**Background**

Machine builders fit small grippers to robot arms and gantries that load parts and assemble them. We supply such builders and need a pneumatic parallel gripper with two jaws. The builder adds fingers, valves and switches, so the gripper must fit the plates, fingers and switches already in use.

**Goals**

- Each jaw travels 10 mm. Both move together, so that they centre the work.
- Force per jaw at 6 bar, measured at the finger face: 435 N closing, 465 N opening.
- Work of 4.35 kg, held by friction.
- Fingers up to 160 mm long. Each jaw must bear 580 N at the fingertip (8 bar), and 2 kN pulling along the finger.
- One stroke in 0.1 s with light fingers.
- 10 million cycles.

**Constraints**

- Filtered air, 2.5 to 8 bar. The customer's circuit must keep the pressure on at a stop.
- Clean, dry cells; IP40.
- At most 1 kg, 135 mm long, and 65 mm from mounting face to finger face. Adapter plates are 50 mm wide and the body may not overhang them; air fittings may stand out on one long face.
- Mounting: M6 from below or M5 from the jaw side, on 66 × 38 mm; or two M6 screws through the side, 66 mm apart and 25 mm above the base. 10 mm sleeves locate it.
- Fingers: two M6 screws a jaw, 20 mm apart, with 10 mm sleeves.
- Air: G1/8 ports for 6 mm tube, or M5 ports in the base, 66 mm apart on the centre line.
- Switches: round 4 mm magnetic or M8 inductive, supplied by the customer.
- 4,000 a year, at a factory cost of at most €200.
- The maker has a general machining, grinding and assembly shop. Its suppliers cover castings, forgings, extrusions, sintered and moulded parts, sheet metal, rubber, heat treatment, coating and standard parts.

# The design

Sizes are in mm. X is the jaw travel, Y the width, and Z the height above the base.

**1. What the fingers do to the jaws**

The hardest case is 580 N at the tip of a 160 mm finger. The guide's middle lies 14.5 below the finger face, so the moment is 580 × 174.5 = 101 N m a jaw. A direct pull of 2 kN is mild beside it. The drive must give 870 N closing over both jaws at 6 bar.

**2. An upright piston and a wedge**

One lying piston per jaw would be simplest. But the side mounting screws cross the body 25 above the base. Below them a bore along the body can be about 19 in diameter, which gives 284 mm² × 0.6 MPa = 170 N against 435 N. So one upright piston drives both jaws through a wedge with two hooks. The hooks run in sloping slots in the jaws, push both ways and keep the jaws in step.

**3. An oblong cylinder between slots and screws**

The width is fixed at 50, and the magnetic switches need slots in both long faces. A bore 36 wide leaves 2.8 of wall behind them. A round bore of 36 gives only 493 N closing, after 50 N of assumed seal drag. It would need a wedge at 22.5° and a stroke of 24.1. Cylinder and jaws would each grow by 9.3, making the gripper 74 high against 65 allowed.

I stretch the bore to 49 × 36 with corner radii of 15. Its end stays 3 from the side screws' counterbores. The area is 1,571 mm² to open and 1,458 mm² to close, where the 12 rod takes its share. Less drag, that gives 893 and 825 N.

The large corners let a stock 40 × 2 O-ring seal the piston, stretched 6%. This avoids a special seal and its tool, which the cost aim favours.

**4. Wedge angle**

With friction of 0.1 on hooks and guide, the summed jaw force is piston force × (cot(angle + 5.7°) − 0.1).

- At 38° closing gives 780 N, which is too little.
- At 34° it gives 911 N, or 455 N a jaw; opening gives about 490 N.
- At 30° there is more force, but the gripper grows by 5 and uses more air.

I take 34°. The piston stroke is 10 / tan 34° = 14.8.

**5. Three ribs a side, straight on the housing**

The jaw-side mounting screws limit how far the guide can spread. Each jaw therefore has three ribs a side, 25.4 across, on an 18 body. All 47 of its length stays in the guide. Six shoulders with about 2.7 of flat flank carry 6 × 101,000 / (16.2 × 47²) = 17 MPa at the ends. One rib a side would carry three times that.

Longer jaws would fit in 135, but 47 keeps the body at 120. Whether the guide's wear at 17 MPa stays small enough is not shown; if the endurance test says no, the jaws must grow.

Screwed-in steel rails or ball guides would add ground parts to every gripper. To save cost, the hardened jaws run directly on the hard-anodised housing, with 0.045 a flank before coating. Shallow pockets between the ribs hold grease.

**6. Keeping wedge and piston square**

If one finger meets the work first, the wedge is pushed sideways with up to 1.3 kN at 8 bar. Two tongues on the wedge, 4.94 thick, take this in upright keyways 5 wide.

The hooks hang 3.3 below the wedge's web, so a wheel could not grind an integral rod up to its shoulder. The rod is separate, clamped between piston and wedge by one M6 screw. Tightened to 8 N m, the screw holds about 8 / (0.2 × 0.006) = 6.7 kN, against 1.1 kN of pull at 8 bar.

Square spigots in the rod's sockets clock the oblong piston roughly. Two blind holes under the piston take a pin plate that holds it square while the screw is tightened.

**7. Air without loose pipes**

Both G1/8 ports are in one long face. Drilled galleries of 2.5 lead to the two chambers, and slanted holes link the ports to plugged M5 ports in the base. For a stroke in 0.1 s the air moves at 148 mm/s × 1,571 / 4.9 = 47 m/s, about a seventh of the speed of sound.

The base cover closes the cylinder on a nitrile gasket. At 8 bar about 1,950 mm² gives 1.6 kN, or 390 N on each of four M4 screws. An M5 purge port in each long face opens into the wedge room.

**8. Telling open from closed**

Four magnets in the piston serve the slots on both faces. An adjustable stop in one slot keeps a switch's place.

For M8 switches, the body steps in below Z 24 to feet 81 long overall. A bracket on each foot holds a switch that looks up at a steel cam in the jaw. A spindle moves the cam from the jaw's end with the switch in place. The gripper has no cables of its own.

**Making 4,000 a year**

- Housing: 7075 plate, milled, guide broached, hard anodised, cylinder polished. An extrusion would not hold the guide's fit and would still need broaching. In steel this piece, an estimated 0.41 kg, would weigh 2.8 times as much and break the mass limit.
- Jaws and wedge: 16MnCr5, milled, case hardened, ground. One jaw design serves both sides.
- Rod and centring sleeves: stainless 420, turned, hardened, ground.
- Piston and base cover: 7075, milled, anodised.
- Gasket and label: die cut. Wedge cover: laser-cut stainless sheet.
- Switch brackets: moulded in PA6-GF30. Switch stop: die-cast zinc.
- Cams: sawn from square bar. Spindles: cold headed.
- Bought: O-rings, magnets, screws, plugs, fittings.

**Assembly and service**

1. Fit the rod seal; grease guide, keyways and cylinder.
2. Fit spindle, brake screw and cam to each jaw; slide the jaws in from the ends.
3. Lower the wedge from above; its hooks draw the jaws in. Screw on the wedge cover.
4. Push in the rod from below, then the piston with magnets, seals and screw. Close the jaws, fit the pin plate, tighten, and remove the plate.
5. Fit gasket and base cover.
6. Add plugs, brackets, stop, label, sleeves and fittings. Set the cams; test leakage, stroke and force.

For service, take out the work, shut off the supply and let out by the hand vents the air that the check valves hold in; the base cover then gives access to the piston, its seal and the screw.

**Check against the brief**

The manual demands rubber faces on long fingers, and a check valve with a hand vent at each air port in use, as the work can fall if either is lacking. The builder adds fingers and valves, so the model has none of these parts. The friction of the faces and the time for which the seals hold the work must be measured before release.

- Travel: met, 10 mm a jaw, both driven by one wedge.
- Force: to be tested. The calculation gives 455 N closing and 490 N opening, but at friction of 0.12 closing drops to 428 N and opening to 463 N. If the test falls short, the wedge must go toward 30°, for up to 5 more height.
- Work of 4.35 kg: missed with bare fingers at 160 mm, to be tested with rubber faces. Short fingers hold it bare, with 2 × 0.1 × 435 = 87 N against 43 N of weight, but at 160 mm guide friction takes roughly half the force and the reserve is gone. The manual therefore demands rubber faces on the builder's long fingers: at a friction of 0.2, to be measured on the work, they hold 2 × 0.2 × 435 / 2 = 87 N, but they add to the fingers' cost, and the buyer has yet to say whether the fingers in use can carry them.
- 580 N at the fingertip: to be tested; 17 MPa in the guide, and 3.4 kN or 170 MPa in the inner finger screw.
- 2 kN along the finger: met, about 5 MPa at the guide's worst end against some 460 MPa of yield in 7075-T6, and 1 kN in each M6 screw against 11.6 kN of proof load in class 8.8.
- Stroke in 0.1 s, 10 million cycles, and running from 2.5 to 8 bar: to be tested.
- IP40: to be tested; the jaws pass 0.59 under the wedge cover, which leaves a way into the wedge room. If the 1 mm test wire gets in, the jaws' step under the cover must be raised to narrow this gap.
- Mass: met, 0.9 kg of the 1 kg allowed.
- Size: met, 120 long (limit 135), body 50 wide (50), 55 high (65).
- Fingers, air and mounting with M6 screws: met, with M6 threads 20 apart in each jaw; G1/8 ports, and M5 ports 66 apart; M6 on 66 × 38 below, or 66 apart and 25 up through the side; and 10 H7 sleeve seats for fingers and body.
- Magnetic switches: 4 mm ones fit the 4.2 slots; their switching points are to be tested.
- M5 screws from the jaw side: to be tested on the plates in use. They pass through the 5.1 core of the M6 threads with only 0.05 a side, so the plate's holes must be placed closely. If the screws bind, they need waisted shanks.
- M8 switches: to be tested on the plates in use. One over 31 long reaches below the base, so the plate must leave room for it; which switches and plates are in use is still to be asked of the buyer.
- Cost: not costed; this must be done against the €200 before release. The stock piston seal, the guide without rails and the single jaw design serve it.
- Volume: not costed; machine hours and tool costs for 4,000 a year have to be worked out.

Other weak spots: the grip is lost with the air, and the rod bears on the aluminium piston with only about 30 mm², or 220 MPa under the screw's preload. That is under half the alloy's yield, but the preload left after the endurance test must be measured. To keep the grip when a hose bursts or the supply fails, the customer's circuit must have a piloted check valve with a hand vent at each air port in use, and the manual demands it. How long the seals then hold the work has to be tested.

design.py (build123d, millimetres) builds the pieces and their assembly, and ends with product, the parts list, where each made piece names the folder of its shop programs. Its other words: bodies: what moves as one, the first standing still; joins: how the copies of a body hold; joints: a tree, each at 0 in the pose drawn; loose: taken away before the rest moves; stops: copies that meet at the end of a range; couples: gears, screws, belts and cables; order: each copy with the way it comes from, and how far; show: about six seconds of the product at work; stands: false if it is held, hung or bolted down; mounted: what a wall, door or bench holds; part_of: the larger machine; yearly: how many are made in a year; spec: the ratings, loads, sizes and flows of such a product; aside: pushed off its place meanwhile; drives: what moves each axis; tools: tool points with their payload; tolerances: datums, sizes and fits that matter, by piece. Part 1 of 2:

FILE: design.py
"""Pneumatic two-jaw parallel gripper, size 100: oblong piston, wedge hook and toothed jaw guide, 10 mm a jaw."""

import math

from build123d import *


# Sizes are given with the gripper upright: X is the jaw travel, +Y the port face, Z runs from the base to the jaws.
SIDES = (1, -1)
ON_FLOOR = (Align.CENTER, Align.CENTER, Align.MIN)
HANGING = (Align.CENTER, Align.CENTER, Align.MAX)
PITCH = {2: 0.4, 2.5: 0.45, 3: 0.5, 4: 0.7, 5: 0.8, 6: 1}
LEAD_IN = 0.3
DRILL_POINT, TWIST_POINT = 140, 118
HARD_COAT = 0.025  # the housing's anodising, of which half grows outward; the running fits leave room for it

# Housing, outside
LENGTH, WIDTH, HEIGHT = 120, 50, 54
FOOT_LENGTH, STEP_Z, STEP_R = 81, 24, 0.8
END_BEVEL = 2.8
TOP_BEVEL, TOP_BEVEL_END, TOP_BEVEL_X = 0.5, 2.5, 15
NOTCH_LENGTH, NOTCH_Z = 55, 5.6
LABEL_X, LABEL_Z, LABEL_LENGTH, LABEL_WIDTH, LABEL_T = -30.4, 42.2, 43.4, 11.4, 0.25
LABEL_GAP, LABEL_RECESS = 0.25, 0.3

# Mounting: M6 from the base or M5 from the jaw side on 66 x 38, M6 from the port face, 10 H7 sleeve seats
MOUNT_X, MOUNT_Y, MOUNT_THREAD, MOUNT_BORE = 33, 19, 6, 9
MOUNT_CORE, MOUNT_THREAD_DEPTH, MOUNT_BORE_Z = 5.1, 12.5, 19.2  # the core passes an M5 screw
CROSS_Z, CROSS_D, CROSS_BORE = 25, 6.6, 11
CROSS_BORE_DEPTH = 25
SEAT_D, SEAT_DEPTH = 10, 3
BASE_SEATS = [(-MOUNT_X, MOUNT_Y), (MOUNT_X, -MOUNT_Y)]
SLEEVE_PLAY, SLEEVE_BORE, SLEEVE_LENGTH = 0.02, 6.4, 6  # a slip fit; the finger or the adapter plate shuts each in
SLEEVE_D = SEAT_D - SLEEVE_PLAY
DUST_Y, DUST_Z, DUST_THREAD, DUST_DEPTH = 14.3, 31.5, 2.5, 5  # threads for the optional dust cover

# Toothed guide: three ribs a side
FLOOR_Z, CHANNEL_WIDTH, GROOVE_SPAN = 31.5, 18.4, 25.5
RIB_Z, RIB_PITCH, RIB_COUNT, RIB_SPAN, RIB_TIP, FLANK_ANGLE = 34, 6.5, 3, GROOVE_SPAN - 0.1, 1.9, 15
FLANK_PLAY = 0.045  # 0.03 a flank is left after the housing is anodised, so any jaw fits any housing
RIB_R, RIB_LEAD = 0.5, 0.4  # radius at roots and crests, lead-in at both ends of each rib
RIB_LEVELS = [RIB_Z + k * RIB_PITCH for k in range(RIB_COUNT)]

# Base jaw, open
JAW_STROKE = 10
JAW_X, JAW_Z, JAW_LENGTH, JAW_WIDTH = 12.8, 31.7, 47, 18
JAW_STEP_Z, PAD_Z, PAD_LENGTH = 52.5, 55, 32
JAW_HEIGHT = PAD_Z - JAW_Z
FINGER_PITCH, FINGER_THREAD, FINGER_GRIP = 20, 6, 10  # the screws stand out by the foot of the user's finger
FINGER_DEPTH, FINGER_HOLE_DEPTH, FINGER_SCREW_LENGTH = 11.5, 13, 20
KNURL_COUNT, KNURL_DEPTH, KNURL_START = 44, 0.15, 1.2
FINGER_HOLES = [JAW_LENGTH - PAD_LENGTH / 2 - s * FINGER_PITCH / 2 for s in SIDES]
GREASE_PLACES, GREASE_D, GREASE_DEPTH, GREASE_WIDTH = (22, 37), 32, 0.8, 2  # ramped grease pockets
GREASE_LEVELS = [z + RIB_PITCH / 2 - JAW_Z for z in RIB_LEVELS[:-1]]
LIP_Z, LIP_STEP = 49.4, 0.6  # a step blunts the lips at the mouth of the T-slot
MOUTH_BEVEL, MOUTH_HEIGHT = 0.6, 8  # bevels in the inner end clear the roots of the wedge's tongues at full closure

# Switch cam: a square nut in a slot under the jaw, moved by a spindle that a key turns from the jaw's end with the switch in place
CAM_SIZE, CAM_LENGTH, CAM_R, CAM_PLAY, CAM_AXIS = 8, 4, 0.4, 0.1, 5.2
CAM_SLOT, CAM_SLOT_X, CAM_SLOT_R = CAM_SIZE + 2 * CAM_PLAY, 26.5, 2.5
CAM_DROP = CAM_AXIS - CAM_SLOT / 2
CAM_SIGNAL = 0.5  # as delivered, each cam lies over its switch's axis for this much of the stroke
SPINDLE_D, SPINDLE_X, SPINDLE_LENGTH, SPINDLE_THREAD_LENGTH, SPINDLE_KEY, SPINDLE_SOCKET = 4, 18.9, 28, 19, 1.5, 2
SPINDLE_HOLE, SPINDLE_HOLE_DEPTH = SPINDLE_D + 0.1, 28.5
NECK_AT, NECK_D, NECK_WIDTH = 3.8, 3.2, 1.6  # the cam screw's nylon tip presses into this groove: it holds the spindle in and brakes it
BRAKE_X = SPINDLE_X + NECK_AT
BRAKE_THREAD, BRAKE_DEPTH, BRAKE_LENGTH, BRAKE_TIP_D, BRAKE_TIP = 3, 4.6, 3, 1.5, 0.5

# Wedge hook at the top of its stroke; CORE_X, HOOK_IN and HOOK_OUT are measured along its top face
WEDGE_ANGLE = 34
WEDGE_RATIO = math.tan(math.radians(WEDGE_ANGLE))
PISTON_STROKE = JAW_STROKE / WEDGE_RATIO
WEDGE_Z, WEDGE_WIDTH, WEB_WIDTH, WEB_HEIGHT, HOOK_HEIGHT = 52.8, 14, 7, 6.2, 9.5
CORE_X, HOOK_IN, HOOK_OUT, HOOK_TIP = 5.5, 11, 17, 22
HOOK_EDGE_R, HOOK_ROOT_R, WEB_R = 0.8, 0.4, 3.3
HOOK_PLAY, CORE_PLAY, SLOT_WIDTH, THROAT_WIDTH = 0.04, 0.4, 14.4, 8.4
HOOK_BEVEL, WHEEL_ROOM = 0.6, 0.4  # the wheel stops short of the T-slot's walls; the hooks' bevels clear what it leaves
POCKET_X, POCKET_LENGTH, POCKET_WIDTH, POCKET_R, POCKET_DEPTH = 18.5, 10, 17, 3.5, 3.3
# Two tongues of the wedge run in upright keyways of the housing and bear the side load when one finger meets the work first
KEYWAY_WIDTH, KEYWAY_SPAN, TONGUE_SPAN, TONGUE_R, TONGUE_ROOT_R = 5, 36, 30.6, 0.5, 0.7
GUIDE_PLAY = 0.06  # of tongues and rod; 0.035 is left after the housing is anodised
TONGUE_WIDTH = KEYWAY_WIDTH - GUIDE_PLAY

# Cylinder, piston and rod: 1571 mm2 to open, 1458 mm2 to close
BORE_LENGTH, BORE_WIDTH, BORE_R, ROOF_Z = 49, 36, 15, 26
BORE_LEAD, BORE_LEAD_ANGLE = 0.4, 30
BOSS_D, BOSS_Z = 16, 23.7  # a boss under the roof lengthens the rod guide
PISTON_GAP, PISTON_RIM = 0.25, 5
PISTON_Z = NOTCH_Z + PISTON_STROKE
CROWN_LENGTH, CROWN_WIDTH, CROWN_R, CROWN_HEIGHT = 30, 19, 5, ROOF_Z - PISTON_Z - PISTON_RIM
HUB_D, HUB_HEIGHT, HEAD_BORE, HEAD_BORE_DEPTH, WELL_D = 22, 3, 10.5, 4, BOSS_D + 1
PISTON_THREAD, PISTON_SCREW_LENGTH, PISTON_HOLE = 6, 30, 6.4
PISTON_CORD, PISTON_GLAND, PISTON_GROOVE = 2, 1.7, 2.6  # stretched 6%, the cord is squeezed 12%
CLOCK_X, CLOCK_D, CLOCK_DEPTH = 18, 4, 2.5  # two pins of the assembly fixture hold the piston square to the cylinder while its screw is tightened
# A square spigot on the piston and one on the wedge sit in sockets of the rod: they centre the piston and clock it roughly
SOCKET, SOCKET_R, SOCKET_DEPTH, SPIGOT_HEIGHT = 8, 1.5, 3.1, 2.5
SPIGOT_PLAY, SPIGOT_STRAY = 0.06, 0.015  # across the flats, and plus or minus on each flank of the wedge's spigot
SPIGOT = SOCKET - SPIGOT_PLAY
SCREW_CORD, SCREW_SEAL_SEAT, SCREW_SEAL_RISE = 1, 7.8, 0.4  # an O-ring, squeezed 18% between screw, spigot and the socket's conical floor, shuts both chambers off from the hollow rod
ROD_HOLE, ROD_LEAD = 12, 0.6
ROD_D = ROD_HOLE - GUIDE_PLAY
ROD_Z = ROOF_Z - SPIGOT_HEIGHT
ROD_LENGTH = WEDGE_Z - WEB_HEIGHT - ROD_Z
ROD_SEAL_Z, ROD_SEAL_BORE, ROD_CORD, ROD_GROOVE_D, ROD_GROOVE = 29.3, 11.5, 1.5, 14.4, 2
MAGNET_Y, MAGNET_D, MAGNET_T, MAGNET_POCKET = 12.7, 5, 3, 5.2

# Air: G1/8 ports (ISO 228) A at -X and B at +X, M5 direct ports in the feet, M5 purge ports
PORT_X, PORT_Z, PORT_D, PORT_PITCH, PORT_DRILL, PORT_MOUTH = 24.7, 14.8, 9.728, 0.907, 8.8, 11
PORT_THREAD_DEPTH, PORT_DEPTH = 8.8, 10.2  # a bottoming tap leaves the 7.4 of full thread that R1/8 (ISO 7-1) asks
GALLERY_A, GALLERY_B, GALLERY_D = (-23, 16.5), (23.3, 14.9), 2.5  # galleries beside the cylinder, drilled from the notch
GALLERY_TOPS = {GALLERY_A: PORT_Z, GALLERY_B: ROOF_Z - 0.3}
WINDOW_X, WINDOW_Y, WINDOW_D, WINDOW_HEIGHT = 17.6, 10, 16, 1.5  # undercut from gallery B to the upper chamber, above the seal's path
PLUG_THREAD, PLUG_LENGTH, PLUG_DEPTH, PLUG_SUNK = 5, 5, 6.5, 0.2
DIRECT_DEPTH, LINK_Y = 16.5, 19.7  # each direct port has a slanted link that crosses its main port's axis at LINK_Y
PURGE_Z, PURGE_DEPTH = 49.8, 10
FITTING_THREAD, FITTING_HEX, FITTING_D, FITTING_BORE, TUBE_D = 6.5, 10, 9.8, 4.5, 6  # its R1/8 thread (ISO 7-1) tapers 1 in 16 and is drawn parallel
FITTING_NECK, FITTING_HEX_TOP, FITTING_TOP, FITTING_MOUTH = 0.9, 6, 10.4, 7.6
COLLAR_D, COLLAR_T, COLLAR_TOP, COLLAR_STEM, COLLAR_BEAD = 9.6, 1.4, 12.4, 5, 0.4
FITTING_TURNS = {-1: 20, 1: 35}

# Base cover and gasket
COVER_LENGTH, COVER_WIDTH, COVER_Z, COVER_R = 54.4, 49.6, 0.3, 0.5
COVER_T = NOTCH_Z - COVER_Z
COVER_SCREW_X, COVER_SCREW_Y, COVER_THREAD, COVER_HOLE, COVER_SCREW_LENGTH, COVER_THREAD_DEPTH = 16.9, 21.4, 4, 4.2, 10, 9
HEAD_RECESS, HEAD_RECESS_Z = 7.8, 3.3
SCOOP_LENGTH, SCOOP_Y, SCOOP_R = 14.4, 20.7, 3.8
DISH_WALL, DISH_DEPTH = 3, 0.8  # the land round the dish is the closing stop
HUB_ROOM_D, HUB_ROOM_DEPTH = HUB_D + 1.5, HUB_HEIGHT + 0.3
GASKET_T, GASKET_WIDTH, GASKET_HOLE = 1.5, 1.5, 2.6  # it lies wholly on the joint face, outside the cylinder's lead-in
GASKET_EDGE, GASKET_EAR = BORE_LEAD + GASKET_WIDTH, GASKET_HOLE / 2 + GASKET_WIDTH
BED_DEPTH, BED_WIDTH, BED_EAR = 1.15, 2.5, 3.1  # the cover closes metal to metal: 23% squeeze, 12% on a sheet that is 0.2 thin
FEED_WIDTH, FEED_DEPTH, FEED_RUN = 2.4, 2.6, 7  # groove in the cover from gallery A to the dish

# Wedge cover
LID_LENGTH, LID_WIDTH, LID_R, LID_T, LID_GAP = 33, 46, 4, 0.91, 0.3
LID_SCREW_X, LID_SCREW_Y, LID_THREAD, LID_SCREW_LENGTH, LID_THREAD_DEPTH = 11.5, 18.5, 3, 8, 8
LID_HEAD, LID_HEAD_RIM, LID_HOLE, LID_RELIEF = 6, 0.2, 5.2, 5  # the heads bear on the cover and stay clear of the housing's countersinks
LID_SINK = LID_HEAD + 2 * LID_HEAD_RIM

# C-slots for round 4 mm magnetic switches, and the stop in one of them
# They are drilled and then opened, so their blind ends are not ball-shaped
C_SLOT_X, C_SLOT_Y, C_SLOT_D, C_SLOT_END = 3, 22.9, 4.2, 45.8
C_MOUTH, C_MOUTH_DEPTH = 3.2, 3.2
STOP_Z, STOP_LENGTH, STOP_PLAY, STOP_TOP, STOP_THREAD, STOP_SCREW_LENGTH = 30.5, 5.4, 0.1, 1.8, 2, 4

# Brackets for M8 inductive switches
BRACKET_HEIGHT, BRACKET_WIDTH, BRACKET_T, BRACKET_RELIEF, DRAFT = 16.5, 22, 11.5, 1, 0.6
BRACKET_Z = STEP_Z - BRACKET_HEIGHT / 2
SENSOR_AXIS, SENSOR_BORE, SENSOR_HOLE, SLIT, SLIT_DEPTH = 5.7, 8.1, 8.5, 0.6, 14
SENSOR_X = FOOT_LENGTH / 2 + SENSOR_AXIS
SENSOR_STOP_Z, SENSOR_WINDOW = FLOOR_Z - 0.5, 6.8  # a switch is pushed up to this shoulder, 0.8 from its cam
BRACKET_THREAD, BRACKET_THREAD_DEPTH, BRACKET_HOLE, BRACKET_BORE = 2.5, 6.2, 3, 5.3  # the counterbores are 0.8 wider than the ISO 4762 heads
FIXING_SEAT, CLAMP_SEAT = (1.5, -7.4, 2.7), (4.6, 7.4, 8.7)  # one screw holds the inner leaf, the other is tightened once a switch is in
FIXING_SCREW_LENGTH, CLAMP_SCREW_LENGTH = 8, 14
CORINGS, CORING_WIDTH, CORING_DEPTH, CORING_R = [(-3.9, -1, 3.4), (-2.4, 1, 6.4)], 4, 9.5, 0.8  # place, side, length


def corners(x, y):
    """The four places of a pattern that is symmetric both ways."""
    return [(x, y), (-x, y), (-x, -y), (x, -y)]


def tap_drill(thread):
    return round(thread - PITCH[thread], 2)


def drill_depth(thread, depth):
    """A blind thread is drilled two pitches deeper."""
    return depth + 2 * PITCH[thread]


def point_length(d, angle=DRILL_POINT):
    return d / 2 / math.tan(math.radians(angle / 2))


def drafted(d, length):
    """Radius of a moulded hole of diameter d, so much nearer to its mouth."""
    return d / 2 + length * math.tan(math.radians(DRAFT))


def slope_x(x, depth):
    """Where a wedge face that starts at x on the wedge's top lies at this depth."""
    return x + depth * WEDGE_RATIO


def oblong(offset=0):
    """Length, width and corner radius of the cylinder's outline, grown by offset."""
    return BORE_LENGTH + 2 * offset, BORE_WIDTH + 2 * offset, BORE_R + offset


def guide_outline(body, span, play, bottom, top):
    """The toothed section as (y, z, corner radius), with each flank set back by play."""
    flank = math.radians(FLANK_ANGLE)
    root, tip = (RIB_TIP / 2 + (RIB_SPAN - w) / 2 * math.tan(flank) - play / math.cos(flank) for w in (body, span))
    half = [(body / 2, bottom, 0)]
    for z in RIB_LEVELS:
        half += [(body / 2, z - root, RIB_R if z > RIB_Z else 0), (span / 2, z - tip, RIB_R), (span / 2, z + tip, RIB_R), (body / 2, z + root, RIB_R)]
    half.append((body / 2, top, 0))
    return half + [(-y, z, r) for y, z, r in reversed(half)]


def rounded(outline):
    """A sketch from (u, v, corner radius) points."""
    with BuildSketch(mode=Mode.PRIVATE) as sketch:
        Polygon(*[(u, v) for u, v, r in outline], align=None)
        for radius in sorted({r for u, v, r in outline if r}):
            fillet([sketch.vertices().sort_by_distance((u, v, 0))[0] for u, v, r in outline if r == radius], radius)
    return sketch.sketch


def facing(at, normal):
    """The place of a hole or screw on a face with this outward normal."""
    return Plane(origin=at, x_dir=(0, 0, 1) if normal[0] else (1, 0, 0), z_dir=normal).location


def turned(outline):
    """A solid of revolution about Z from (r, z) points."""
    with BuildPart() as solid:
        with BuildSketch(Plane.XZ):
            Polygon(*outline, align=None)
        revolve(axis=Axis.Z)
    return solid.part


def drilled(d, depth, angle=DRILL_POINT):
    return turned([(0, 0), (0, -depth - point_length(d, angle)), (d / 2, -depth), (d / 2, 0)])


def tapped(thread, depth, hole_depth=None, core=None):
    core, end = core or tap_drill(thread), hole_depth or drill_depth(thread, depth)
    return turned([(0, 0), (0, -end - point_length(core)), (core / 2, -end), (core / 2, -depth), (thread / 2, -depth), (thread / 2, 0)])


def countersunk(d):
    return turned([(0, 0), (0, -d / 2), (d / 2, 0)])


def seat(d, depth):
    """A flat-bottomed seat with a lead-in."""
    return turned([(0, 0), (0, -depth), (d / 2, -depth), (d / 2, -LEAD_IN), (d / 2 + LEAD_IN, 0)])


def spigot():
    """A square pilot with a lead-in."""
    with BuildPart() as pilot:
        with BuildSketch():
            RectangleRounded(SPIGOT, SPIGOT, SOCKET_R)
        extrude(amount=SPIGOT_HEIGHT)
        chamfer(pilot.edges().group_by(Axis.Z)[-1], LEAD_IN)
    return pilot.part


def inward(gallery, run):
    """A place on the diagonal from a gallery toward the cylinder."""
    return tuple(v - math.copysign(run, v) for v in gallery)


def both_corners(gallery):
    """A gallery's place and the one opposite, so that cover and gasket fit either way round."""
    return [gallery, tuple(-v for v in gallery)]


def make_housing():
    with BuildPart() as housing:
        # Stepped block with the notch for the base cover
        with BuildSketch(Plane.XZ) as front:
            Rectangle(FOOT_LENGTH, STEP_Z, align=(Align.CENTER, Align.MIN))
            with Locations((0, STEP_Z)):
                Rectangle(LENGTH, HEIGHT - STEP_Z, align=(Align.CENTER, Align.MIN))
            fillet([v for v in front.vertices().group_by(Axis.Y)[1] if abs(v.X) < LENGTH / 2 - 1], STEP_R)
            Rectangle(NOTCH_LENGTH, 2 * NOTCH_Z, mode=Mode.SUBTRACT)
        extrude(amount=WIDTH / 2, both=True)
        chamfer([e for e in housing.edges().filter_by(Axis.Z) if abs(e.center().X) > LENGTH / 2 - 1], END_BEVEL)

        # Top bevels, which deepen toward the ends
        for side in SIDES:
            for end in SIDES:
                with BuildSketch(Plane.YZ.offset(end * TOP_BEVEL_X), mode=Mode.PRIVATE) as bevel:
                    with Locations((side * (WIDTH / 2 - TOP_BEVEL), HEIGHT)):
                        Rectangle(4 * END_BEVEL, END_BEVEL, rotation=-side * 45, align=(Align.CENTER, Align.MIN))
                run = Vector(end * (LENGTH / 2 - TOP_BEVEL_X), 0, TOP_BEVEL - TOP_BEVEL_END)
                extrude(bevel.sketch, amount=TOP_BEVEL_X, dir=(-end, 0, 0), mode=Mode.SUBTRACT)
                extrude(bevel.sketch, amount=run.length + 1, dir=run.normalized(), mode=Mode.SUBTRACT)

        # Toothed guide with its lead-ins, hook pockets and the recess for the wedge cover
        with BuildSketch(Plane.YZ):
            add(rounded(guide_outline(CHANNEL_WIDTH, GROOVE_SPAN, 0, FLOOR_Z, HEIGHT + 1)))
        extrude(amount=LENGTH / 2, both=True, mode=Mode.SUBTRACT)
        chamfer([e for k in (0, -1) for e in housing.edges().group_by(Axis.X)[k] if abs(e.center().Y) < GROOVE_SPAN / 2 + 1 and e.center().Z > STEP_Z + 1], LEAD_IN)
        with BuildSketch(Plane.XY.offset(FLOOR_Z)):
            with GridLocations(2 * POCKET_X, 0, 2, 1):
                RectangleRounded(POCKET_LENGTH, POCKET_WIDTH, POCKET_R)
        extrude(amount=-POCKET_DEPTH, mode=Mode.SUBTRACT)
        with BuildSketch(Plane.XY.offset(HEIGHT)):
            RectangleRounded(LID_LENGTH + 2 * LID_GAP, LID_WIDTH + 2 * LID_GAP, LID_R + LID_GAP)
        extrude(amount=-LID_T, mode=Mode.SUBTRACT)
        with Locations(*[(x, y, HEIGHT - LID_T) for x, y in corners(LID_SCREW_X, LID_SCREW_Y)]):
            add(tapped(LID_THREAD, LID_THREAD_DEPTH), mode=Mode.SUBTRACT)
            add(countersunk(LID_RELIEF), mode=Mode.SUBTRACT)

        # Keyways for the wedge's tongues
        for grow, depth, taper in ((0, HEIGHT - LID_T - FLOOR_Z, 0), (2 * LEAD_IN, 2 * LEAD_IN, 45)):
            with BuildSketch(Plane.XY.offset(HEIGHT - LID_T).reverse()):
                SlotOverall(KEYWAY_SPAN + grow, KEYWAY_WIDTH + grow, rotation=90)
            extrude(amount=depth, taper=taper, mode=Mode.SUBTRACT)

        # Cylinder, rod guide and rod seal groove
        with BuildSketch(Plane.XY.offset(NOTCH_Z)):
            RectangleRounded(*oblong())
        extrude(amount=ROOF_Z - NOTCH_Z, mode=Mode.SUBTRACT)
        with BuildSketch(Plane.XY.offset(NOTCH_Z)):
            RectangleRounded(*oblong(BORE_LEAD))
        extrude(amount=1, taper=BORE_LEAD_ANGLE, mode=Mode.SUBTRACT)
        with Locations((0, 0, BOSS_Z)):
            Cylinder(BOSS_D / 2, ROOF_Z - BOSS_Z, align=ON_FLOOR)
        with Locations(facing((0, 0, FLOOR_Z), (0, 0, 1)), facing((0, 0, BOSS_Z), (0, 0, -1))):
            add(seat(ROD_HOLE, (FLOOR_Z - BOSS_Z) / 2), mode=Mode.SUBTRACT)
        with Locations((0, 0, ROD_SEAL_Z)):
            Cylinder(ROD_GROOVE_D / 2, ROD_GROOVE, mode=Mode.SUBTRACT)

        # Mounting holes
        with Locations(*[facing((x, y, 0), (0, 0, -1)) for x, y in corners(MOUNT_X, MOUNT_Y)]):
            add(tapped(MOUNT_THREAD, MOUNT_THREAD_DEPTH, MOUNT_BORE_Z + 1, MOUNT_CORE), mode=Mode.SUBTRACT)
        with Locations(*[(x, y, HEIGHT) for x, y in corners(MOUNT_X, MOUNT_Y)]):
            add(seat(MOUNT_BORE, HEIGHT - MOUNT_BORE_Z), mode=Mode.SUBTRACT)
        with Locations(*[facing((end * MOUNT_X, WIDTH / 2, CROSS_Z), (0, 1, 0)) for end in SIDES]):
            Hole(CROSS_D / 2)
            add(seat(CROSS_BORE, CROSS_BORE_DEPTH), mode=Mode.SUBTRACT)
        with Locations(*[facing((x, y, 0), (0, 0, -1)) for x, y in BASE_SEATS],
                       *[facing((end * MOUNT_X, -WIDTH / 2, CROSS_Z), (0, -1, 0)) for end in SIDES]):
            add(seat(SEAT_D, SEAT_DEPTH), mode=Mode.SUBTRACT)

        # Ports and air passages
        for end in SIDES:
            with Locations(facing((end * PORT_X, WIDTH / 2, PORT_Z), (0, 1, 0))):
                add(drilled(PORT_DRILL, PORT_DEPTH, TWIST_POINT), mode=Mode.SUBTRACT)
                Hole(PORT_D / 2, PORT_THREAD_DEPTH)
                add(countersunk(PORT_MOUTH), mode=Mode.SUBTRACT)
            with Locations(facing((end * MOUNT_X, 0, 0), (0, 0, -1))):
                add(tapped(PLUG_THREAD, PLUG_DEPTH, DIRECT_DEPTH), mode=Mode.SUBTRACT)
            link = Vector(end * (PORT_X - MOUNT_X), LINK_Y, 0)
            with Locations(facing((end * PORT_X, LINK_Y, PORT_Z), tuple(link))):
                add(drilled(GALLERY_D, link.length), mode=Mode.SUBTRACT)
        for gallery, top in GALLERY_TOPS.items():
            with Locations(facing((*gallery, NOTCH_Z), (0, 0, -1))):
                add(drilled(GALLERY_D, top - NOTCH_Z), mode=Mode.SUBTRACT)
        with Locations((WINDOW_X, WINDOW_Y, ROOF_Z)):
            Cylinder(WINDOW_D / 2, WINDOW_HEIGHT, align=HANGING, mode=Mode.SUBTRACT)
        with Locations(*[facing((0, side * WIDTH / 2, PURGE_Z), (0, side, 0)) for side in SIDES]):
            add(tapped(PLUG_THREAD, PLUG_DEPTH, PURGE_DEPTH), mode=Mode.SUBTRACT)
        with Locations(*[facing((x, y, NOTCH_Z), (0, 0, -1)) for x, y in corners(COVER_SCREW_X, COVER_SCREW_Y)]):
            add(tapped(COVER_THREAD, COVER_THREAD_DEPTH), mode=Mode.SUBTRACT)

        # C-slots
        with Locations(*[facing((x, y, NOTCH_Z), (0, 0, -1)) for x, y in corners(C_SLOT_X, C_SLOT_Y)]):
            add(drilled(C_SLOT_D, C_SLOT_END - NOTCH_Z), mode=Mode.SUBTRACT)
        for side in SIDES:
            face = Plane(facing((0, side * WIDTH / 2, C_SLOT_END / 2), (0, side, 0)))
            for mouth, depth, taper in ((C_MOUTH, C_MOUTH_DEPTH, 0), (C_MOUTH + 2 * LEAD_IN, 2 * LEAD_IN, 45)):
                with BuildSketch(face.reverse()):
                    with GridLocations(2 * C_SLOT_X, 0, 2, 1):
                        SlotCenterToCenter(C_SLOT_END, mouth, rotation=90)
                extrude(amount=depth, taper=taper, mode=Mode.SUBTRACT)

        # Sensor holes, threads in the end faces, label recess
        for end in SIDES:
            with Locations((end * SENSOR_X, 0, STEP_Z)):
                Cylinder(SENSOR_HOLE / 2, SENSOR_STOP_Z - STEP_Z, align=ON_FLOOR, mode=Mode.SUBTRACT)
                Cylinder(SENSOR_WINDOW / 2, FLOOR_Z - STEP_Z, align=ON_FLOOR, mode=Mode.SUBTRACT)
            with Locations(*[facing((end * FOOT_LENGTH / 2, end * y, BRACKET_Z - x), (end, 0, 0)) for x, y, z in (FIXING_SEAT, CLAMP_SEAT)]):
                add(tapped(BRACKET_THREAD, BRACKET_THREAD_DEPTH), mode=Mode.SUBTRACT)
            with Locations(*[facing((end * LENGTH / 2, side * DUST_Y, DUST_Z), (end, 0, 0)) for side in SIDES]):
                add(tapped(DUST_THREAD, DUST_DEPTH), mode=Mode.SUBTRACT)
        with BuildSketch(facing((LABEL_X, WIDTH / 2, LABEL_Z), (0, 1, 0))):
            SlotOverall(LABEL_LENGTH + 2 * LABEL_GAP, LABEL_WIDTH + 2 * LABEL_GAP)
        extrude(amount=-LABEL_RECESS, mode=Mode.SUBTRACT)
    return housing.part


def make_base_jaw():
    """Origin: middle of the lower edge of the inner end."""
    with BuildPart() as jaw:
        with BuildSketch(Plane.YZ):
            add(rounded([(y, z - JAW_Z, r) for y, z, r in guide_outline(JAW_WIDTH, RIB_SPAN, FLANK_PLAY, JAW_Z, PAD_Z)]))
        extrude(amount=JAW_LENGTH)
        chamfer([e for k in (0, -1) for e in jaw.edges().group_by(Axis.X)[k] if abs(e.center().Y) > 1], RIB_LEAD)
        with Locations((0, 0, LIP_Z - JAW_Z)):
            Box(2 * LIP_STEP, RIB_SPAN, JAW_HEIGHT, align=ON_FLOOR, mode=Mode.SUBTRACT)
        with Locations((0, 0, JAW_STEP_Z - JAW_Z)):
            Box(2 * (JAW_LENGTH - PAD_LENGTH), RIB_SPAN, JAW_HEIGHT, align=ON_FLOOR, mode=Mode.SUBTRACT)
        chamfer(jaw.edges().group_by(Axis.Z)[-1], LEAD_IN)

        # Sloping T-slot: room for the wedge's core, throat for its web, slot for its hook
        # Its corners are as square as the T-slot cutter
        back = HOOK_OUT + HOOK_PLAY
        for inner, outer, width in ((-HOOK_TIP, CORE_X + CORE_PLAY, SLOT_WIDTH), (0, back, THROAT_WIDTH), (HOOK_IN - HOOK_PLAY, back, SLOT_WIDTH)):
            with BuildSketch(Plane.XZ):
                Polygon(*[(slope_x(x, WEDGE_Z - JAW_Z - z) - JAW_X, z) for x, z in ((inner, 0), (outer, 0), (outer, JAW_HEIGHT), (inner, JAW_HEIGHT))], align=None)
            extrude(amount=width / 2, both=True, mode=Mode.SUBTRACT)

        # Bevels at the mouth of the core's room
        with BuildSketch():
            with GridLocations(0, SLOT_WIDTH - 2 * MOUTH_BEVEL, 1, 2):
                RegularPolygon(2 * MOUTH_BEVEL, 4)
        extrude(amount=MOUTH_HEIGHT, mode=Mode.SUBTRACT)

        # Finger face: M6 with 10 H7 sleeve seats
        with Locations(*[(x, 0, JAW_HEIGHT) for x in FINGER_HOLES]):
            add(tapped(FINGER_THREAD, FINGER_DEPTH, FINGER_HOLE_DEPTH), mode=Mode.SUBTRACT)
            add(seat(SEAT_D, SEAT_DEPTH), mode=Mode.SUBTRACT)

        # Grease pockets between the ribs
        with Locations(*[(x, side * (JAW_WIDTH / 2 + GREASE_D / 2 - GREASE_DEPTH), z) for x in GREASE_PLACES for z in GREASE_LEVELS for side in SIDES]):
            Cylinder(GREASE_D / 2, GREASE_WIDTH, mode=Mode.SUBTRACT)

        # Slot for the switch cam, bearing of its spindle, thread for the cam screw
        with BuildSketch():
            with Locations((JAW_LENGTH, 0)):
                RectangleRounded(2 * (JAW_LENGTH - CAM_SLOT_X), CAM_SLOT, CAM_SLOT_R)
        extrude(amount=CAM_SLOT, mode=Mode.SUBTRACT)
        with Locations(facing((JAW_LENGTH, 0, CAM_AXIS), (1, 0, 0))):
            add(drilled(SPINDLE_HOLE, SPINDLE_HOLE_DEPTH), mode=Mode.SUBTRACT)
        with Locations(facing((BRAKE_X, 0, 0), (0, 0, -1))):
            add(tapped(BRAKE_THREAD, BRAKE_DEPTH), mode=Mode.SUBTRACT)
    return jaw.part


def wedge_outline(stock=0):
    """The wedge from the side as (x, z, corner radius), with stock on the hooks' faces."""
    inner, outer = HOOK_IN - stock, HOOK_OUT + stock
    half = [(slope_x(inner, WEB_HEIGHT), -WEB_HEIGHT, WEB_R), (slope_x(inner, HOOK_HEIGHT), -HOOK_HEIGHT, HOOK_EDGE_R), (HOOK_TIP, -HOOK_HEIGHT, HOOK_EDGE_R),
            (HOOK_TIP, (outer - HOOK_TIP) / WEDGE_RATIO, HOOK_EDGE_R), (outer, 0, HOOK_EDGE_R)]
    return half + [(-x, z, r) for x, z, r in reversed(half)]


def make_wedge_hook():
    """Origin: middle of the top face."""
    groove_width = (HOOK_IN - CORE_X) * math.cos(math.radians(WEDGE_ANGLE))
    with BuildPart() as wedge:
        # A plate with a tongue on each cheek, cut to the wedge's outline
        Box(3 * HOOK_TIP, WEDGE_WIDTH, 3 * HOOK_HEIGHT)
        with BuildSketch(Plane.XZ):
            RectangleRounded(TONGUE_WIDTH, WEB_HEIGHT, TONGUE_R, align=(Align.CENTER, Align.MAX))
        extrude(amount=TONGUE_SPAN / 2, both=True)
        fillet([e for f in wedge.faces() for root in f.inner_wires() for e in root.edges()], TONGUE_ROOT_R)
        with BuildSketch(Plane.XZ):
            add(rounded(wedge_outline()))
        extrude(amount=TONGUE_SPAN, both=True, mode=Mode.INTERSECT)

        # Grooves for the jaws' lips part the hooks from the core
        for end in SIDES:
            with BuildSketch(Plane((end * (CORE_X + HOOK_IN) / 2, 0, 0), x_dir=(0, 1, 0), z_dir=(end * WEDGE_RATIO, 0, -1))):
                with GridLocations(WEB_WIDTH + WEDGE_WIDTH, 0, 2, 1):
                    RectangleRounded(WEDGE_WIDTH, groove_width, HOOK_ROOT_R)
            extrude(amount=2 * HOOK_HEIGHT, both=True, mode=Mode.SUBTRACT)
        cheeks = [f for f in wedge.faces().filter_by(Plane.XZ) if abs(f.center().X) > HOOK_IN]
        chamfer([e for f in cheeks for e in f.edges()], HOOK_BEVEL)

        with Locations(facing((0, 0, -WEB_HEIGHT), (0, 0, -1))):
            add(spigot())
        Hole(PISTON_THREAD / 2)
    return wedge.part


def make_piston_rod():
    with BuildPart() as rod:
        with BuildSketch(Plane.XZ):
            Polygon((PISTON_HOLE / 2, 0), (ROD_D / 2 - LEAD_IN, 0), (ROD_D / 2, ROD_LEAD), (ROD_D / 2, ROD_LENGTH - ROD_LEAD),
                    (ROD_D / 2 - LEAD_IN, ROD_LENGTH), (PISTON_HOLE / 2, ROD_LENGTH), align=None)
        revolve(axis=Axis.Z)

        # Both ends are alike
        for end in (facing((0, 0, 0), (0, 0, -1)), facing((0, 0, ROD_LENGTH), (0, 0, 1))):
            for grow, depth, taper in ((0, SOCKET_DEPTH, 0), (LEAD_IN, 2 * LEAD_IN, 45)):
                with BuildSketch(Plane(end).reverse()):
                    RectangleRounded(SOCKET + 2 * grow, SOCKET + 2 * grow, SOCKET_R + grow)
                extrude(amount=depth, taper=taper, mode=Mode.SUBTRACT)
            with Locations(end):
                add(drilled(SCREW_SEAL_SEAT, SOCKET_DEPTH, TWIST_POINT), mode=Mode.SUBTRACT)
    return rod.part


def make_piston():
    """Origin: middle of the rim's underside."""
    with BuildPart() as piston:
        with BuildSketch():
            RectangleRounded(*oblong(-PISTON_GAP))
        extrude(amount=PISTON_RIM)
        chamfer(piston.edges().filter_by(Plane.XY), LEAD_IN)
        with BuildSketch(Plane.XY.offset(PISTON_RIM / 2)):
            RectangleRounded(*oblong())
            RectangleRounded(*oblong(-PISTON_GLAND), mode=Mode.SUBTRACT)
        extrude(amount=PISTON_GROOVE / 2, both=True, mode=Mode.SUBTRACT)

        # The crown is the opening stop; the hub takes the screw's head
        with BuildSketch(Plane.XY.offset(PISTON_RIM)):
            RectangleRounded(CROWN_LENGTH, CROWN_WIDTH, CROWN_R)
        extrude(amount=CROWN_HEIGHT)
        Cylinder(HUB_D / 2, HUB_HEIGHT, align=HANGING)

        # Well for the housing's boss, spigot for the rod
        with Locations((0, 0, ROD_Z - PISTON_Z)):
            Cylinder(WELL_D / 2, SPIGOT_HEIGHT, align=ON_FLOOR, mode=Mode.SUBTRACT)
            add(spigot())
        with Locations(facing((0, 0, -HUB_HEIGHT), (0, 0, -1))):
            CounterBoreHole(PISTON_HOLE / 2, HEAD_BORE / 2, HEAD_BORE_DEPTH)
        with Locations(*[(x, y, PISTON_RIM) for x, y in corners(C_SLOT_X, MAGNET_Y)]):
            Hole(MAGNET_POCKET / 2, MAGNET_T)

        # Blind holes for the assembly fixture
        with Locations(*[facing((end * CLOCK_X, 0, 0), (0, 0, -1)) for end in SIDES]):
            add(seat(CLOCK_D, CLOCK_DEPTH), mode=Mode.SUBTRACT)
    return piston.part


def eared_ring(width, ear):
    """The gasket or its bed: a ring round the cylinder with an ear round each gallery. The ears of A and B differ, so it fits one way up only."""
    with BuildSketch(mode=Mode.PRIVATE) as ring:
        RectangleRounded(*oblong(GASKET_EDGE))
        for gallery in both_corners(GALLERY_A) + both_corners(GALLERY_B):
            SlotCenterPoint(inward(gallery, FEED_RUN / 2), gallery, 2 * ear)
        RectangleRounded(*oblong(GASKET_EDGE - width), mode=Mode.SUBTRACT)
    return ring.sketch


def make_base_cover():
    """Origin: middle of the face that meets the housing."""
    with BuildPart() as cover:
        with BuildSketch():
            RectangleRounded(COVER_LENGTH, COVER_WIDTH, COVER_R)
            with GridLocations(0, 2 * SCOOP_Y + SCOOP_LENGTH, 1, 2):  # scoops let the switches into the C-slots
                RectangleRounded(SCOOP_LENGTH, SCOOP_LENGTH, SCOOP_R, mode=Mode.SUBTRACT)
        extrude(amount=-COVER_T)

        # Gasket bed, walled on both sides; dish, room for the piston's hub and air grooves
        extrude(eared_ring(BED_WIDTH, BED_EAR), amount=-BED_DEPTH, mode=Mode.SUBTRACT)
        with BuildSketch(Plane.XY.offset(-DISH_DEPTH)):
            RectangleRounded(*oblong(-DISH_WALL))
        extrude(amount=COVER_T, mode=Mode.SUBTRACT)
        Cylinder(HUB_ROOM_D / 2, HUB_ROOM_DEPTH, align=HANGING, mode=Mode.SUBTRACT)
        with BuildSketch():
            for gallery in both_corners(GALLERY_A):
                SlotCenterPoint(inward(gallery, FEED_RUN / 2), gallery, FEED_WIDTH)
        extrude(amount=-FEED_DEPTH, mode=Mode.SUBTRACT)

        # Screw holes; their head recesses open to the sides
        with BuildSketch(Plane.XY.offset(HEAD_RECESS_Z - NOTCH_Z)):
            with Locations(*corners(COVER_SCREW_X, COVER_SCREW_Y + HEAD_RECESS / 2)):
                SlotCenterToCenter(HEAD_RECESS, HEAD_RECESS, rotation=90)
        extrude(amount=-COVER_T, mode=Mode.SUBTRACT)
        with Locations(*corners(COVER_SCREW_X, COVER_SCREW_Y)):
            Hole(COVER_HOLE / 2)
    return cover.part


def make_gasket():
    with BuildPart() as gasket:
        with BuildSketch():
            add(eared_ring(GASKET_WIDTH, GASKET_EAR))
            for gallery in both_corners(GALLERY_A):  # open to the lower chamber
                SlotCenterPoint(inward(gallery, FEED_RUN / 2), gallery, GASKET_HOLE, mode=Mode.SUBTRACT)
            with Locations(*both_corners(GALLERY_B)):  # shut by the floor of the bed
                Circle(GASKET_HOLE / 2, mode=Mode.SUBTRACT)
        extrude(amount=GASKET_T)
    return gasket.part


def make_wedge_cover():
    with BuildPart() as lid:
        with BuildSketch():
            RectangleRounded(LID_LENGTH, LID_WIDTH, LID_R)
        extrude(amount=LID_T)
        with Locations(*[(x, y, LID_T) for x, y in corners(LID_SCREW_X, LID_SCREW_Y)]):
            CounterSinkHole(LID_HOLE / 2, LID_SINK / 2, counter_sink_angle=90)
    return lid.part


def make_sensor_bracket(slit=True):
    """Origin: middle of the face on the housing; the switch lies along X. The slit is sawn after moulding."""
    with BuildPart() as bracket:
        with BuildSketch():
            Rectangle(BRACKET_HEIGHT, BRACKET_WIDTH)
        extrude(amount=BRACKET_T, taper=DRAFT)
        chamfer(bracket.edges().group_by(Axis.Z)[0].sort_by(Axis.X)[0], BRACKET_RELIEF)
        with Locations((0, 0, SENSOR_AXIS)):
            Cone(drafted(SENSOR_BORE, BRACKET_HEIGHT), SENSOR_BORE / 2, BRACKET_HEIGHT, rotation=(0, 90, 0), mode=Mode.SUBTRACT)
        for x, y, z in (FIXING_SEAT, CLAMP_SEAT):
            with Locations((x, y, z)):
                Cone(BRACKET_BORE / 2, drafted(BRACKET_BORE, BRACKET_T), BRACKET_T, align=ON_FLOOR, mode=Mode.SUBTRACT)
                Cone(drafted(BRACKET_HOLE, -z), BRACKET_HOLE / 2, z, align=HANGING, mode=Mode.SUBTRACT)
        for x, side, length in CORINGS:
            for z in (0, CORING_DEPTH):
                lean = z * math.tan(math.radians(2 * DRAFT))
                with BuildSketch(Plane.XY.offset(z)):
                    with Locations((x, side * (BRACKET_WIDTH + SENSOR_BORE) / 4)):
                        RectangleRounded(length - 2 * lean, CORING_WIDTH - 2 * lean, CORING_R - lean)
            loft(ruled=True, mode=Mode.SUBTRACT)
        if slit:
            with Locations((BRACKET_HEIGHT / 2, 0, SENSOR_AXIS)):
                Box(2 * SLIT_DEPTH, BRACKET_WIDTH, SLIT, mode=Mode.SUBTRACT)
    return bracket.part


def make_sensor_stop(thread=True):
    """Origin: on the C-slot's axis, which lies along Y. The thread is cut after casting."""
    with BuildPart() as stop:
        with BuildSketch(Plane.XZ):
            Circle(C_SLOT_D / 2 - STOP_PLAY)
            Rectangle(C_MOUTH - 2 * STOP_PLAY, STOP_TOP, align=(Align.CENTER, Align.MIN))
        extrude(amount=STOP_LENGTH / 2, both=True)
        if thread:
            Hole(STOP_THREAD / 2)
    return stop.part


def make_switch_cam():
    """Origin: middle of the thread, which lies along X."""
    with BuildPart() as cam:
        with BuildSketch(Plane.YZ):
            with Locations((0, -CAM_DROP)):
                RectangleRounded(CAM_SIZE, CAM_SIZE, CAM_R)
            Circle(SPINDLE_D / 2, mode=Mode.SUBTRACT)
        extrude(amount=CAM_LENGTH / 2, both=True)
    return cam.part


def make_cam_spindle():
    """Origin: middle of the journal's end."""
    with BuildPart() as spindle:
        Cylinder(SPINDLE_D / 2, SPINDLE_LENGTH, align=ON_FLOOR)
        chamfer(spindle.edges().filter_by(GeomType.CIRCLE), LEAD_IN)
        with BuildSketch(Plane.XZ):
            with Locations((NECK_D / 2, NECK_AT)):
                Rectangle(SPINDLE_D, NECK_WIDTH, align=(Align.MIN, Align.CENTER))
        revolve(axis=Axis.Z, mode=Mode.SUBTRACT)
        with BuildSketch(Plane.XY.offset(SPINDLE_LENGTH)):
            RegularPolygon(SPINDLE_KEY / 2, 6, major_radius=False)
        extrude(amount=-SPINDLE_SOCKET, mode=Mode.SUBTRACT)
    return spindle.part


def make_centring_sleeve():
    with BuildPart() as sleeve:
        Cylinder(SLEEVE_D / 2, SLEEVE_LENGTH, align=ON_FLOOR)
        chamfer(sleeve.edges().filter_by(GeomType.CIRCLE), LEAD_IN)
        Hole(SLEEVE_BORE / 2)
    return sleeve.part


def make_label():
    with BuildPart() as label:
        with BuildSketch():
            SlotOverall(LABEL_LENGTH, LABEL_WIDTH)
        extrude(amount=LABEL_T)
    return label.part


# Bought parts

def make_cap_screw(d, length, head_d, head_height, key):
    with BuildPart() as screw:
        Cylinder(head_d / 2, head_height, align=ON_FLOOR)
        chamfer(screw.edges().sort_by(Axis.Z)[-1], d / 12)
        Cylinder(d / 2, length, align=HANGING)
        chamfer(screw.edges().sort_by(Axis.Z)[0], d / 10)
        with BuildSketch(Plane.XY.offset(head_height)):
            RegularPolygon(key / 2, 6, major_radius=False)
        extrude(amount=-0.55 * head_height, mode=Mode.SUBTRACT)
    return screw.part


def make_finger_screw(head_d=10, head_height=6):
    with BuildPart() as screw:
        add(make_cap_screw(FINGER_THREAD, FINGER_SCREW_LENGTH, head_d, head_height, key=5))
        with BuildSketch(Plane.XY.offset(KNURL_START)):
            with PolarLocations(head_d / 2, KNURL_COUNT, start_angle=180 / KNURL_COUNT):
                RegularPolygon(KNURL_DEPTH, 4)
        extrude(amount=head_height, mode=Mode.SUBTRACT)
    return screw.part


def make_countersunk_screw(d, length, head_d, rim, key):
    with BuildPart() as screw:
        Cylinder(d / 2, length, align=HANGING)
        chamfer(screw.edges().sort_by(Axis.Z)[0], d / 10)
        Cylinder(head_d / 2, rim, align=HANGING)
        with Locations((0, 0, -rim)):
            Cone(d / 2, head_d / 2, (head_d - d) / 2, align=HANGING)
        with BuildSketch():
            RegularPolygon(key / 2, 6, major_radius=False)
        extrude(amount=-0.4 * d, mode=Mode.SUBTRACT)
    return screw.part


def make_set_screw(d, length, key):
    with BuildPart() as screw:
        Cylinder(d / 2, length, align=HANGING)
        chamfer(screw.edges().sort_by(Axis.Z)[0], 0.12 * d)
        with BuildSketch():
            RegularPolygon(key / 2, 6, major_radius=False)
        extrude(amount=-0.39 * length, mode=Mode.SUBTRACT)
    return screw.part


def make_cam_screw():
    """A set screw with a nylon tip."""
    with BuildPart() as screw:
        add(make_set_screw(BRAKE_THREAD, BRAKE_LENGTH, key=1.5))
        with Locations((0, 0, -BRAKE_LENGTH)):
            Cylinder(BRAKE_TIP_D / 2, BRAKE_TIP, align=HANGING)
    return screw.part


def make_magnet():
    with BuildPart() as magnet:
        Cylinder(MAGNET_D / 2, MAGNET_T, align=ON_FLOOR)
        chamfer(magnet.edges().filter_by(GeomType.CIRCLE), 0.2)
    return magnet.part


def make_o_ring(bore, cord):
    with BuildPart() as seal:
        Torus((bore + cord) / 2, cord / 2)
    return seal.part


def make_piston_seal():
    """An O-ring as it lies stretched in the piston's groove."""
    length, width, radius = oblong(PISTON_CORD / 2 - PISTON_GLAND)
    with BuildPart() as seal:
        with BuildSketch(mode=Mode.PRIVATE) as path:
            RectangleRounded(length, width, radius)
        with BuildSketch(Plane.YZ.offset(length / 2 - radius)):
            with Locations((width / 2, 0)):
                Circle(PISTON_CORD / 2)
        sweep(path=path.sketch.wire())
    return seal.part


def make_fitting():
    """Straight push-in fitting, R1/8 to 6 mm tube. Origin: on its axis, in the port face."""
    corner = FITTING_HEX / math.sqrt(3)
    with BuildPart() as fitting:
        with BuildSketch(Plane.XY.offset(FITTING_NECK)):
            Circle(corner + 0.1)
        extrude(amount=FITTING_HEX_TOP - FITTING_NECK)
        chamfer(fitting.edges().filter_by(GeomType.CIRCLE), 0.9)
        with BuildSketch():
            RegularPolygon(corner, 6)
        extrude(amount=FITTING_TOP, mode=Mode.INTERSECT)
        Cylinder(PORT_D / 2, 2 * FITTING_THREAD)
        with Locations((0, 0, FITTING_NECK)):
            Cylinder(FITTING_D / 2, FITTING_TOP - FITTING_NECK, align=ON_FLOOR)
        chamfer([fitting.edges().sort_by(Axis.Z)[k] for k in (0, -1)], 0.5)
        with Locations((0, 0, FITTING_TOP)):
            CounterBoreHole(TUBE_D / 2, FITTING_MOUTH / 2, FITTING_TOP - COLLAR_TOP + COLLAR_STEM, FITTING_TOP + 1)
        Hole(FITTING_BORE / 2)
        with Locations((0, 0, COLLAR_TOP - COLLAR_STEM)):
            Cylinder(FITTING_MOUTH / 2 + COLLAR_BEAD, 2 * COLLAR_BEAD, align=ON_FLOOR, mode=Mode.SUBTRACT)
    return fitting.part


def make_release_collar():
    """The fitting's push ring. Origin: middle of its top face."""
    with BuildPart() as collar:
        Cylinder(COLLAR_D / 2, COLLAR_T, align=HANGING)
        Cylinder(FITTING_MOUTH / 2, COLLAR_STEM, align=HANGING)
        with Locations((0, 0, -COLLAR_STEM)):
            Cylinder(FITTING_MOUTH / 2 + COLLAR_BEAD, 2 * COLLAR_BEAD, align=ON_FLOOR)
        Hole(TUBE_D / 2)
        fillet(collar.edges().group_by(Axis.Z)[-1], LEAD_IN)
    return collar.part


def jacked(bore, slider, mouth, thread):
    """A round slider whose set screw jacks it against the lips of its keyhole: how far it moves off the axis, and how far the screw's tip lies behind the axis."""
    def rise(d, chord):
        return math.sqrt(d ** 2 - chord ** 2) / 2
    return rise(bore, mouth) - rise(slider, mouth), rise(bore, 0.76 * thread)


LYING = Location((0, 0, WIDTH / 2), (90, 0, 0))


def lying(x, y, z):
    return [x, -z, y + WIDTH / 2]

if __name__ == "__main__":
    base_jaw, switch_cam, sleeve, bracket = make_base_jaw(), make_switch_cam(), make_centring_sleeve(), make_sensor_bracket()
    fitting, collar, magnet = make_fitting(), make_release_collar(), make_magnet()
    finger_screw = make_finger_screw()
    piston_screw = make_cap_screw(PISTON_THREAD, PISTON_SCREW_LENGTH, head_d=10, head_height=4, key=4)
    cover_screw = make_cap_screw(COVER_THREAD, COVER_SCREW_LENGTH, head_d=7, head_height=2.8, key=2.5)
    bracket_screw = make_cap_screw(BRACKET_THREAD, FIXING_SCREW_LENGTH, head_d=4.5, head_height=2.5, key=2)
    clamp_screw = make_cap_screw(BRACKET_THREAD, CLAMP_SCREW_LENGTH, head_d=4.5, head_height=2.5, key=2)
    lid_screw = make_countersunk_screw(LID_THREAD, LID_SCREW_LENGTH, LID_HEAD, LID_HEAD_RIM, key=2)
    plug = make_set_screw(PLUG_THREAD, PLUG_LENGTH, key=2.5)
    cam_spindle, cam_screw = make_cam_spindle(), make_cam_screw()
    stop_screw = make_set_screw(STOP_THREAD, STOP_SCREW_LENGTH, key=0.9)

    jaws = [LYING * Rot(0, 0, turn) * Pos(JAW_X, 0, JAW_Z) for turn in (0, 180)]
    cam_offset = CAM_LENGTH / 2 - CAM_SIGNAL
    cams = [jaw * Pos(SENSOR_X - JAW_X + x, 0, CAM_AXIS) for jaw, x in zip(jaws, (-cam_offset, JAW_STROKE + cam_offset))]  # one reports open, the other closed
    fingers = [jaw * Pos(x, 0, JAW_HEIGHT) for jaw in jaws for x in FINGER_HOLES]
    brackets = [LYING * Rot(0, 0, turn) * Location((FOOT_LENGTH / 2, 0, BRACKET_Z), (0, 90, 0)) for turn in (0, 180)]
    ports = [LYING * facing((end * PORT_X, WIDTH / 2, PORT_Z), (0, 1, 0)) * Rot(0, 0, turn) for end, turn in FITTING_TURNS.items()]
    stop_place = LYING * facing((-C_SLOT_X, C_SLOT_Y, STOP_Z), (0, 1, 0))
    stop_shift, stop_tip = jacked(C_SLOT_D, C_SLOT_D - 2 * STOP_PLAY, C_MOUTH, STOP_THREAD)
    down = (0, 0, -1)

    assembly = Compound(children=[
        LYING * make_housing(),  # Housing-1
        *[place * base_jaw for place in jaws],  # Base jaw
        LYING * Pos(0, 0, WEDGE_Z) * make_wedge_hook(),  # Wedge hook-1
        LYING * Pos(0, 0, ROD_Z) * make_piston_rod(),  # Piston rod-1
        LYING * Pos(0, 0, PISTON_Z) * make_piston(),  # Piston-1
        LYING * facing((0, 0, PISTON_Z - HUB_HEIGHT + HEAD_BORE_DEPTH), down) * piston_screw,  # Piston screw-1
        *[LYING * Pos(x, y, PISTON_Z + PISTON_RIM - MAGNET_T) * magnet for x, y in corners(C_SLOT_X, MAGNET_Y)],  # Magnet
        LYING * Pos(0, 0, PISTON_Z + PISTON_RIM / 2) * make_piston_seal(),  # Piston seal-1
        LYING * Pos(0, 0, ROD_SEAL_Z) * make_o_ring(ROD_SEAL_BORE, ROD_CORD),  # Rod seal-1
        LYING * Pos(0, 0, ROOF_Z + SCREW_SEAL_RISE) * make_o_ring(PISTON_THREAD, SCREW_CORD),  # Screw seal-1
        LYING * Pos(0, 0, NOTCH_Z - BED_DEPTH) * make_gasket(),  # Gasket-1
        LYING * Pos(0, 0, NOTCH_Z) * make_base_cover(),  # Base cover-1
        *[LYING * facing((x, y, HEAD_RECESS_Z), down) * cover_screw for x, y in corners(COVER_SCREW_X, COVER_SCREW_Y)],  # Base cover screw
        LYING * Pos(0, 0, HEIGHT - LID_T) * make_wedge_cover(),  # Wedge cover-1
        *[LYING * Pos(x, y, HEIGHT) * lid_screw for x, y in corners(LID_SCREW_X, LID_SCREW_Y)],  # Wedge cover screw
        *[place * switch_cam for place in cams],  # Switch cam
        *[place * facing((SPINDLE_X, 0, CAM_AXIS), (1, 0, 0)) * cam_spindle for place in jaws],  # Cam spindle
        *[place * facing((BRAKE_X, 0, CAM_AXIS - NECK_D / 2 - BRAKE_TIP - BRAKE_LENGTH), down) * cam_screw for place in jaws],  # Cam screw
        *[place * bracket for place in brackets],  # Sensor bracket
        *[place * Pos(*FIXING_SEAT) * bracket_screw for place in brackets],  # Bracket screw
        *[place * Pos(*CLAMP_SEAT) * clamp_screw for place in brackets],  # Clamp screw
        stop_place * Pos(0, 0, stop_shift) * make_sensor_stop(),  # Sensor stop-1
        stop_place * Pos(0, 0, STOP_SCREW_LENGTH - stop_tip) * stop_screw,  # Stop screw-1
        *[LYING * facing((0, side * (WIDTH / 2 - PLUG_SUNK), PURGE_Z), (0, side, 0)) * plug for side in SIDES],  # Purge plug
        *[LYING * facing((end * MOUNT_X, 0, PLUG_SUNK), down) * plug for end in SIDES],  # Direct port plug
        LYING * facing((LABEL_X, WIDTH / 2 - LABEL_RECESS, LABEL_Z), (0, 1, 0)) * make_label(),  # Label-1
        *[place * fitting for place in ports],  # Fitting
        *[place * Pos(0, 0, COLLAR_TOP) * collar for place in ports],  # Release collar
        *[place * Pos(0, 0, -SEAT_DEPTH) * sleeve for place in fingers],  # Centring sleeve
        *[LYING * facing((x, y, SEAT_DEPTH), down) * sleeve for x, y in BASE_SEATS],  # Centring sleeve
        *[place * Pos(0, 0, FINGER_GRIP) * finger_screw for place in fingers],  # Finger screw
    ])


def copies(name, first, last):
    return [f"{name}-{k}" for k in range(first, last + 1)]


def male(d, pitch, length, start=0):
    return [{"male": True, "d": d, "pitch": pitch, "from": [0, 0, -start], "to": [0, 0, -length]}]


def jaw_set(k):
    return [f"{name}-{k}" for name in ("Base jaw", "Switch cam", "Cam spindle", "Cam screw")]


# At 6 bar, less the seals' drag, the piston gives 893 N to open and 825 N to close.
# The ratings hold for short fingers: as on any sliding jaw, the force falls with their length.
PISTON_AREA = BORE_LENGTH * BORE_WIDTH - (4 - math.pi) * BORE_R ** 2
RING_AREA = PISTON_AREA - math.pi * ROD_HOLE ** 2 / 4
RATED_BAR, MOST_BAR, SEAL_DRAG = 6, 8, 50
RATED_PULL, MOST_PULL = (round(RING_AREA * bar / 10 - SEAL_DRAG) for bar in (RATED_BAR, MOST_BAR))
JAW_CLOSING, JAW_OPENING, FINGER_REACH = 435, 465, 160
PAD_X = JAW_X + JAW_LENGTH - PAD_LENGTH / 2
JAW_SIDE, BASE_SIDE, PORT_SIDE, BACK_SIDE, RIGHT, LEFT = [0, -1, 0], [0, 1, 0], [0, 0, 1], [0, 0, -1], [1, 0, 0], [-1, 0, 0]
ANODISED = "#bfae88 anodised aluminium"
PUSH_IN = "straight push-in fitting for 6 mm tube, R1/8 taper thread coated with sealant, 10 bar"

product = {
    "name": "Pneumatic parallel gripper, size 100, 10 mm a jaw",
    "yearly": 4000,
    "pieces": {
        "Housing": {"folder": "housing", "material": "aluminium 7075-T6", "finish": ANODISED},
        "Base jaw": {"folder": "base_jaw", "material": "case-hardening steel 16MnCr5", "finish": "blackened steel"},
        "Wedge hook": {"folder": "wedge_hook", "material": "case-hardening steel 16MnCr5", "finish": "steel"},
        "Piston rod": {"folder": "piston_rod", "material": "stainless steel 420", "finish": "stainless steel"},
        "Piston": {"folder": "piston", "material": "aluminium 7075-T6", "finish": "#8c8068 anodised aluminium"},
        "Base cover": {"folder": "base_cover", "material": "aluminium 7075-T6", "finish": "#a89c7e anodised aluminium"},
        "Gasket": {"folder": "gasket", "material": "rubber NBR", "finish": "black rubber"},
        "Wedge cover": {"folder": "wedge_cover", "material": "stainless steel 304", "finish": "stainless steel"},
        "Sensor bracket": {"folder": "sensor_bracket", "material": "PA6-GF30", "finish": "black plastic"},
        "Sensor stop": {"folder": "sensor_stop", "material": "zinc", "finish": "black paint"},
        "Switch cam": {"folder": "switch_cam", "material": "free-cutting steel 11SMnPb30", "finish": "zinc steel",
                       "threads": [{"male": False, "d": SPINDLE_D, "pitch": PITCH[SPINDLE_D], "from": [-CAM_LENGTH / 2, 0, 0], "to": [CAM_LENGTH / 2, 0, 0]}]},
        "Cam spindle": {"folder": "cam_spindle", "material": "stainless steel 304", "finish": "stainless steel",
                        "threads": [{"male": True, "d": SPINDLE_D, "pitch": PITCH[SPINDLE_D], "from": [0, 0, SPINDLE_LENGTH - SPINDLE_THREAD_LENGTH], "to": [0, 0, SPINDLE_LENGTH]}]},
        "Centring sleeve": {"folder": "centring_sleeve", "material": "stainless steel 420", "finish": "stainless steel"},
        "Label": {"folder": "label", "material": "PET", "finish": "#14468c plastic"},
        "Piston seal": {"bought": "O-ring 40 x 2 NBR 70, stretched round the oblong piston", "material": "rubber NBR", "finish": "black rubber", "grams": 0.6},
        "Rod seal": {"bought": "ORING 11.5x1.5", "material": "rubber NBR"},
        "Screw seal": {"bought": "ORING 6x1", "material": "rubber NBR"},
        "Magnet": {"bought": "MAGNET 5x3"},
        "Piston screw": {"bought": "DIN 7984 M6x30 low-head socket screw", "material": "steel", "finish": "blackened steel", "grams": 8,
                         "threads": male(PISTON_THREAD, PITCH[PISTON_THREAD], PISTON_SCREW_LENGTH, 12)},
        "Base cover screw": {"bought": "DIN 7984 M4x10 low-head socket screw with locking patch", "material": "steel", "finish": "zinc steel", "grams": 1.7,
                             "threads": male(COVER_THREAD, PITCH[COVER_THREAD], COVER_SCREW_LENGTH)},
        "Wedge cover screw": {"bought": "DIN 7991 M3x8 countersunk socket screw A2 with locking patch", "material": "stainless steel", "finish": "stainless steel", "grams": 0.5,
                              "threads": male(LID_THREAD, PITCH[LID_THREAD], LID_SCREW_LENGTH, (LID_SINK - LID_THREAD) / 2)},
        "Finger screw": {"bought": "ISO4762 M6x20", "finish": "zinc steel"},
        "Bracket screw": {"bought": "ISO4762 M2.5x8 with locking patch", "finish": "zinc steel"},
        "Clamp screw": {"bought": "ISO4762 M2.5x14 with locking patch", "finish": "zinc steel"},
        "Cam screw": {"bought": "nylon-tipped set screw M3 x 3 with locking patch", "material": "steel", "finish": "blackened steel", "grams": 0.15,
                      "threads": male(BRAKE_THREAD, PITCH[BRAKE_THREAD], BRAKE_LENGTH)},
        "Stop screw": {"bought": "ISO4026 M2x4", "finish": "blackened steel"},
        "Purge plug": {"bought": "ISO4026 M5x5 with thread sealant", "finish": "zinc steel"},
        "Direct port plug": {"bought": "ISO4026 M5x5 with thread sealant", "finish": "zinc steel"},
        "Fitting": {"bought": PUSH_IN, "material": "brass", "finish": "brass", "grams": 7, "threads": male(PORT_D, PORT_PITCH, FITTING_THREAD)},
        "Release collar": {"bought": PUSH_IN, "material": "acetal (POM)", "finish": "#c4c4bc plastic", "grams": 0.2},
    },
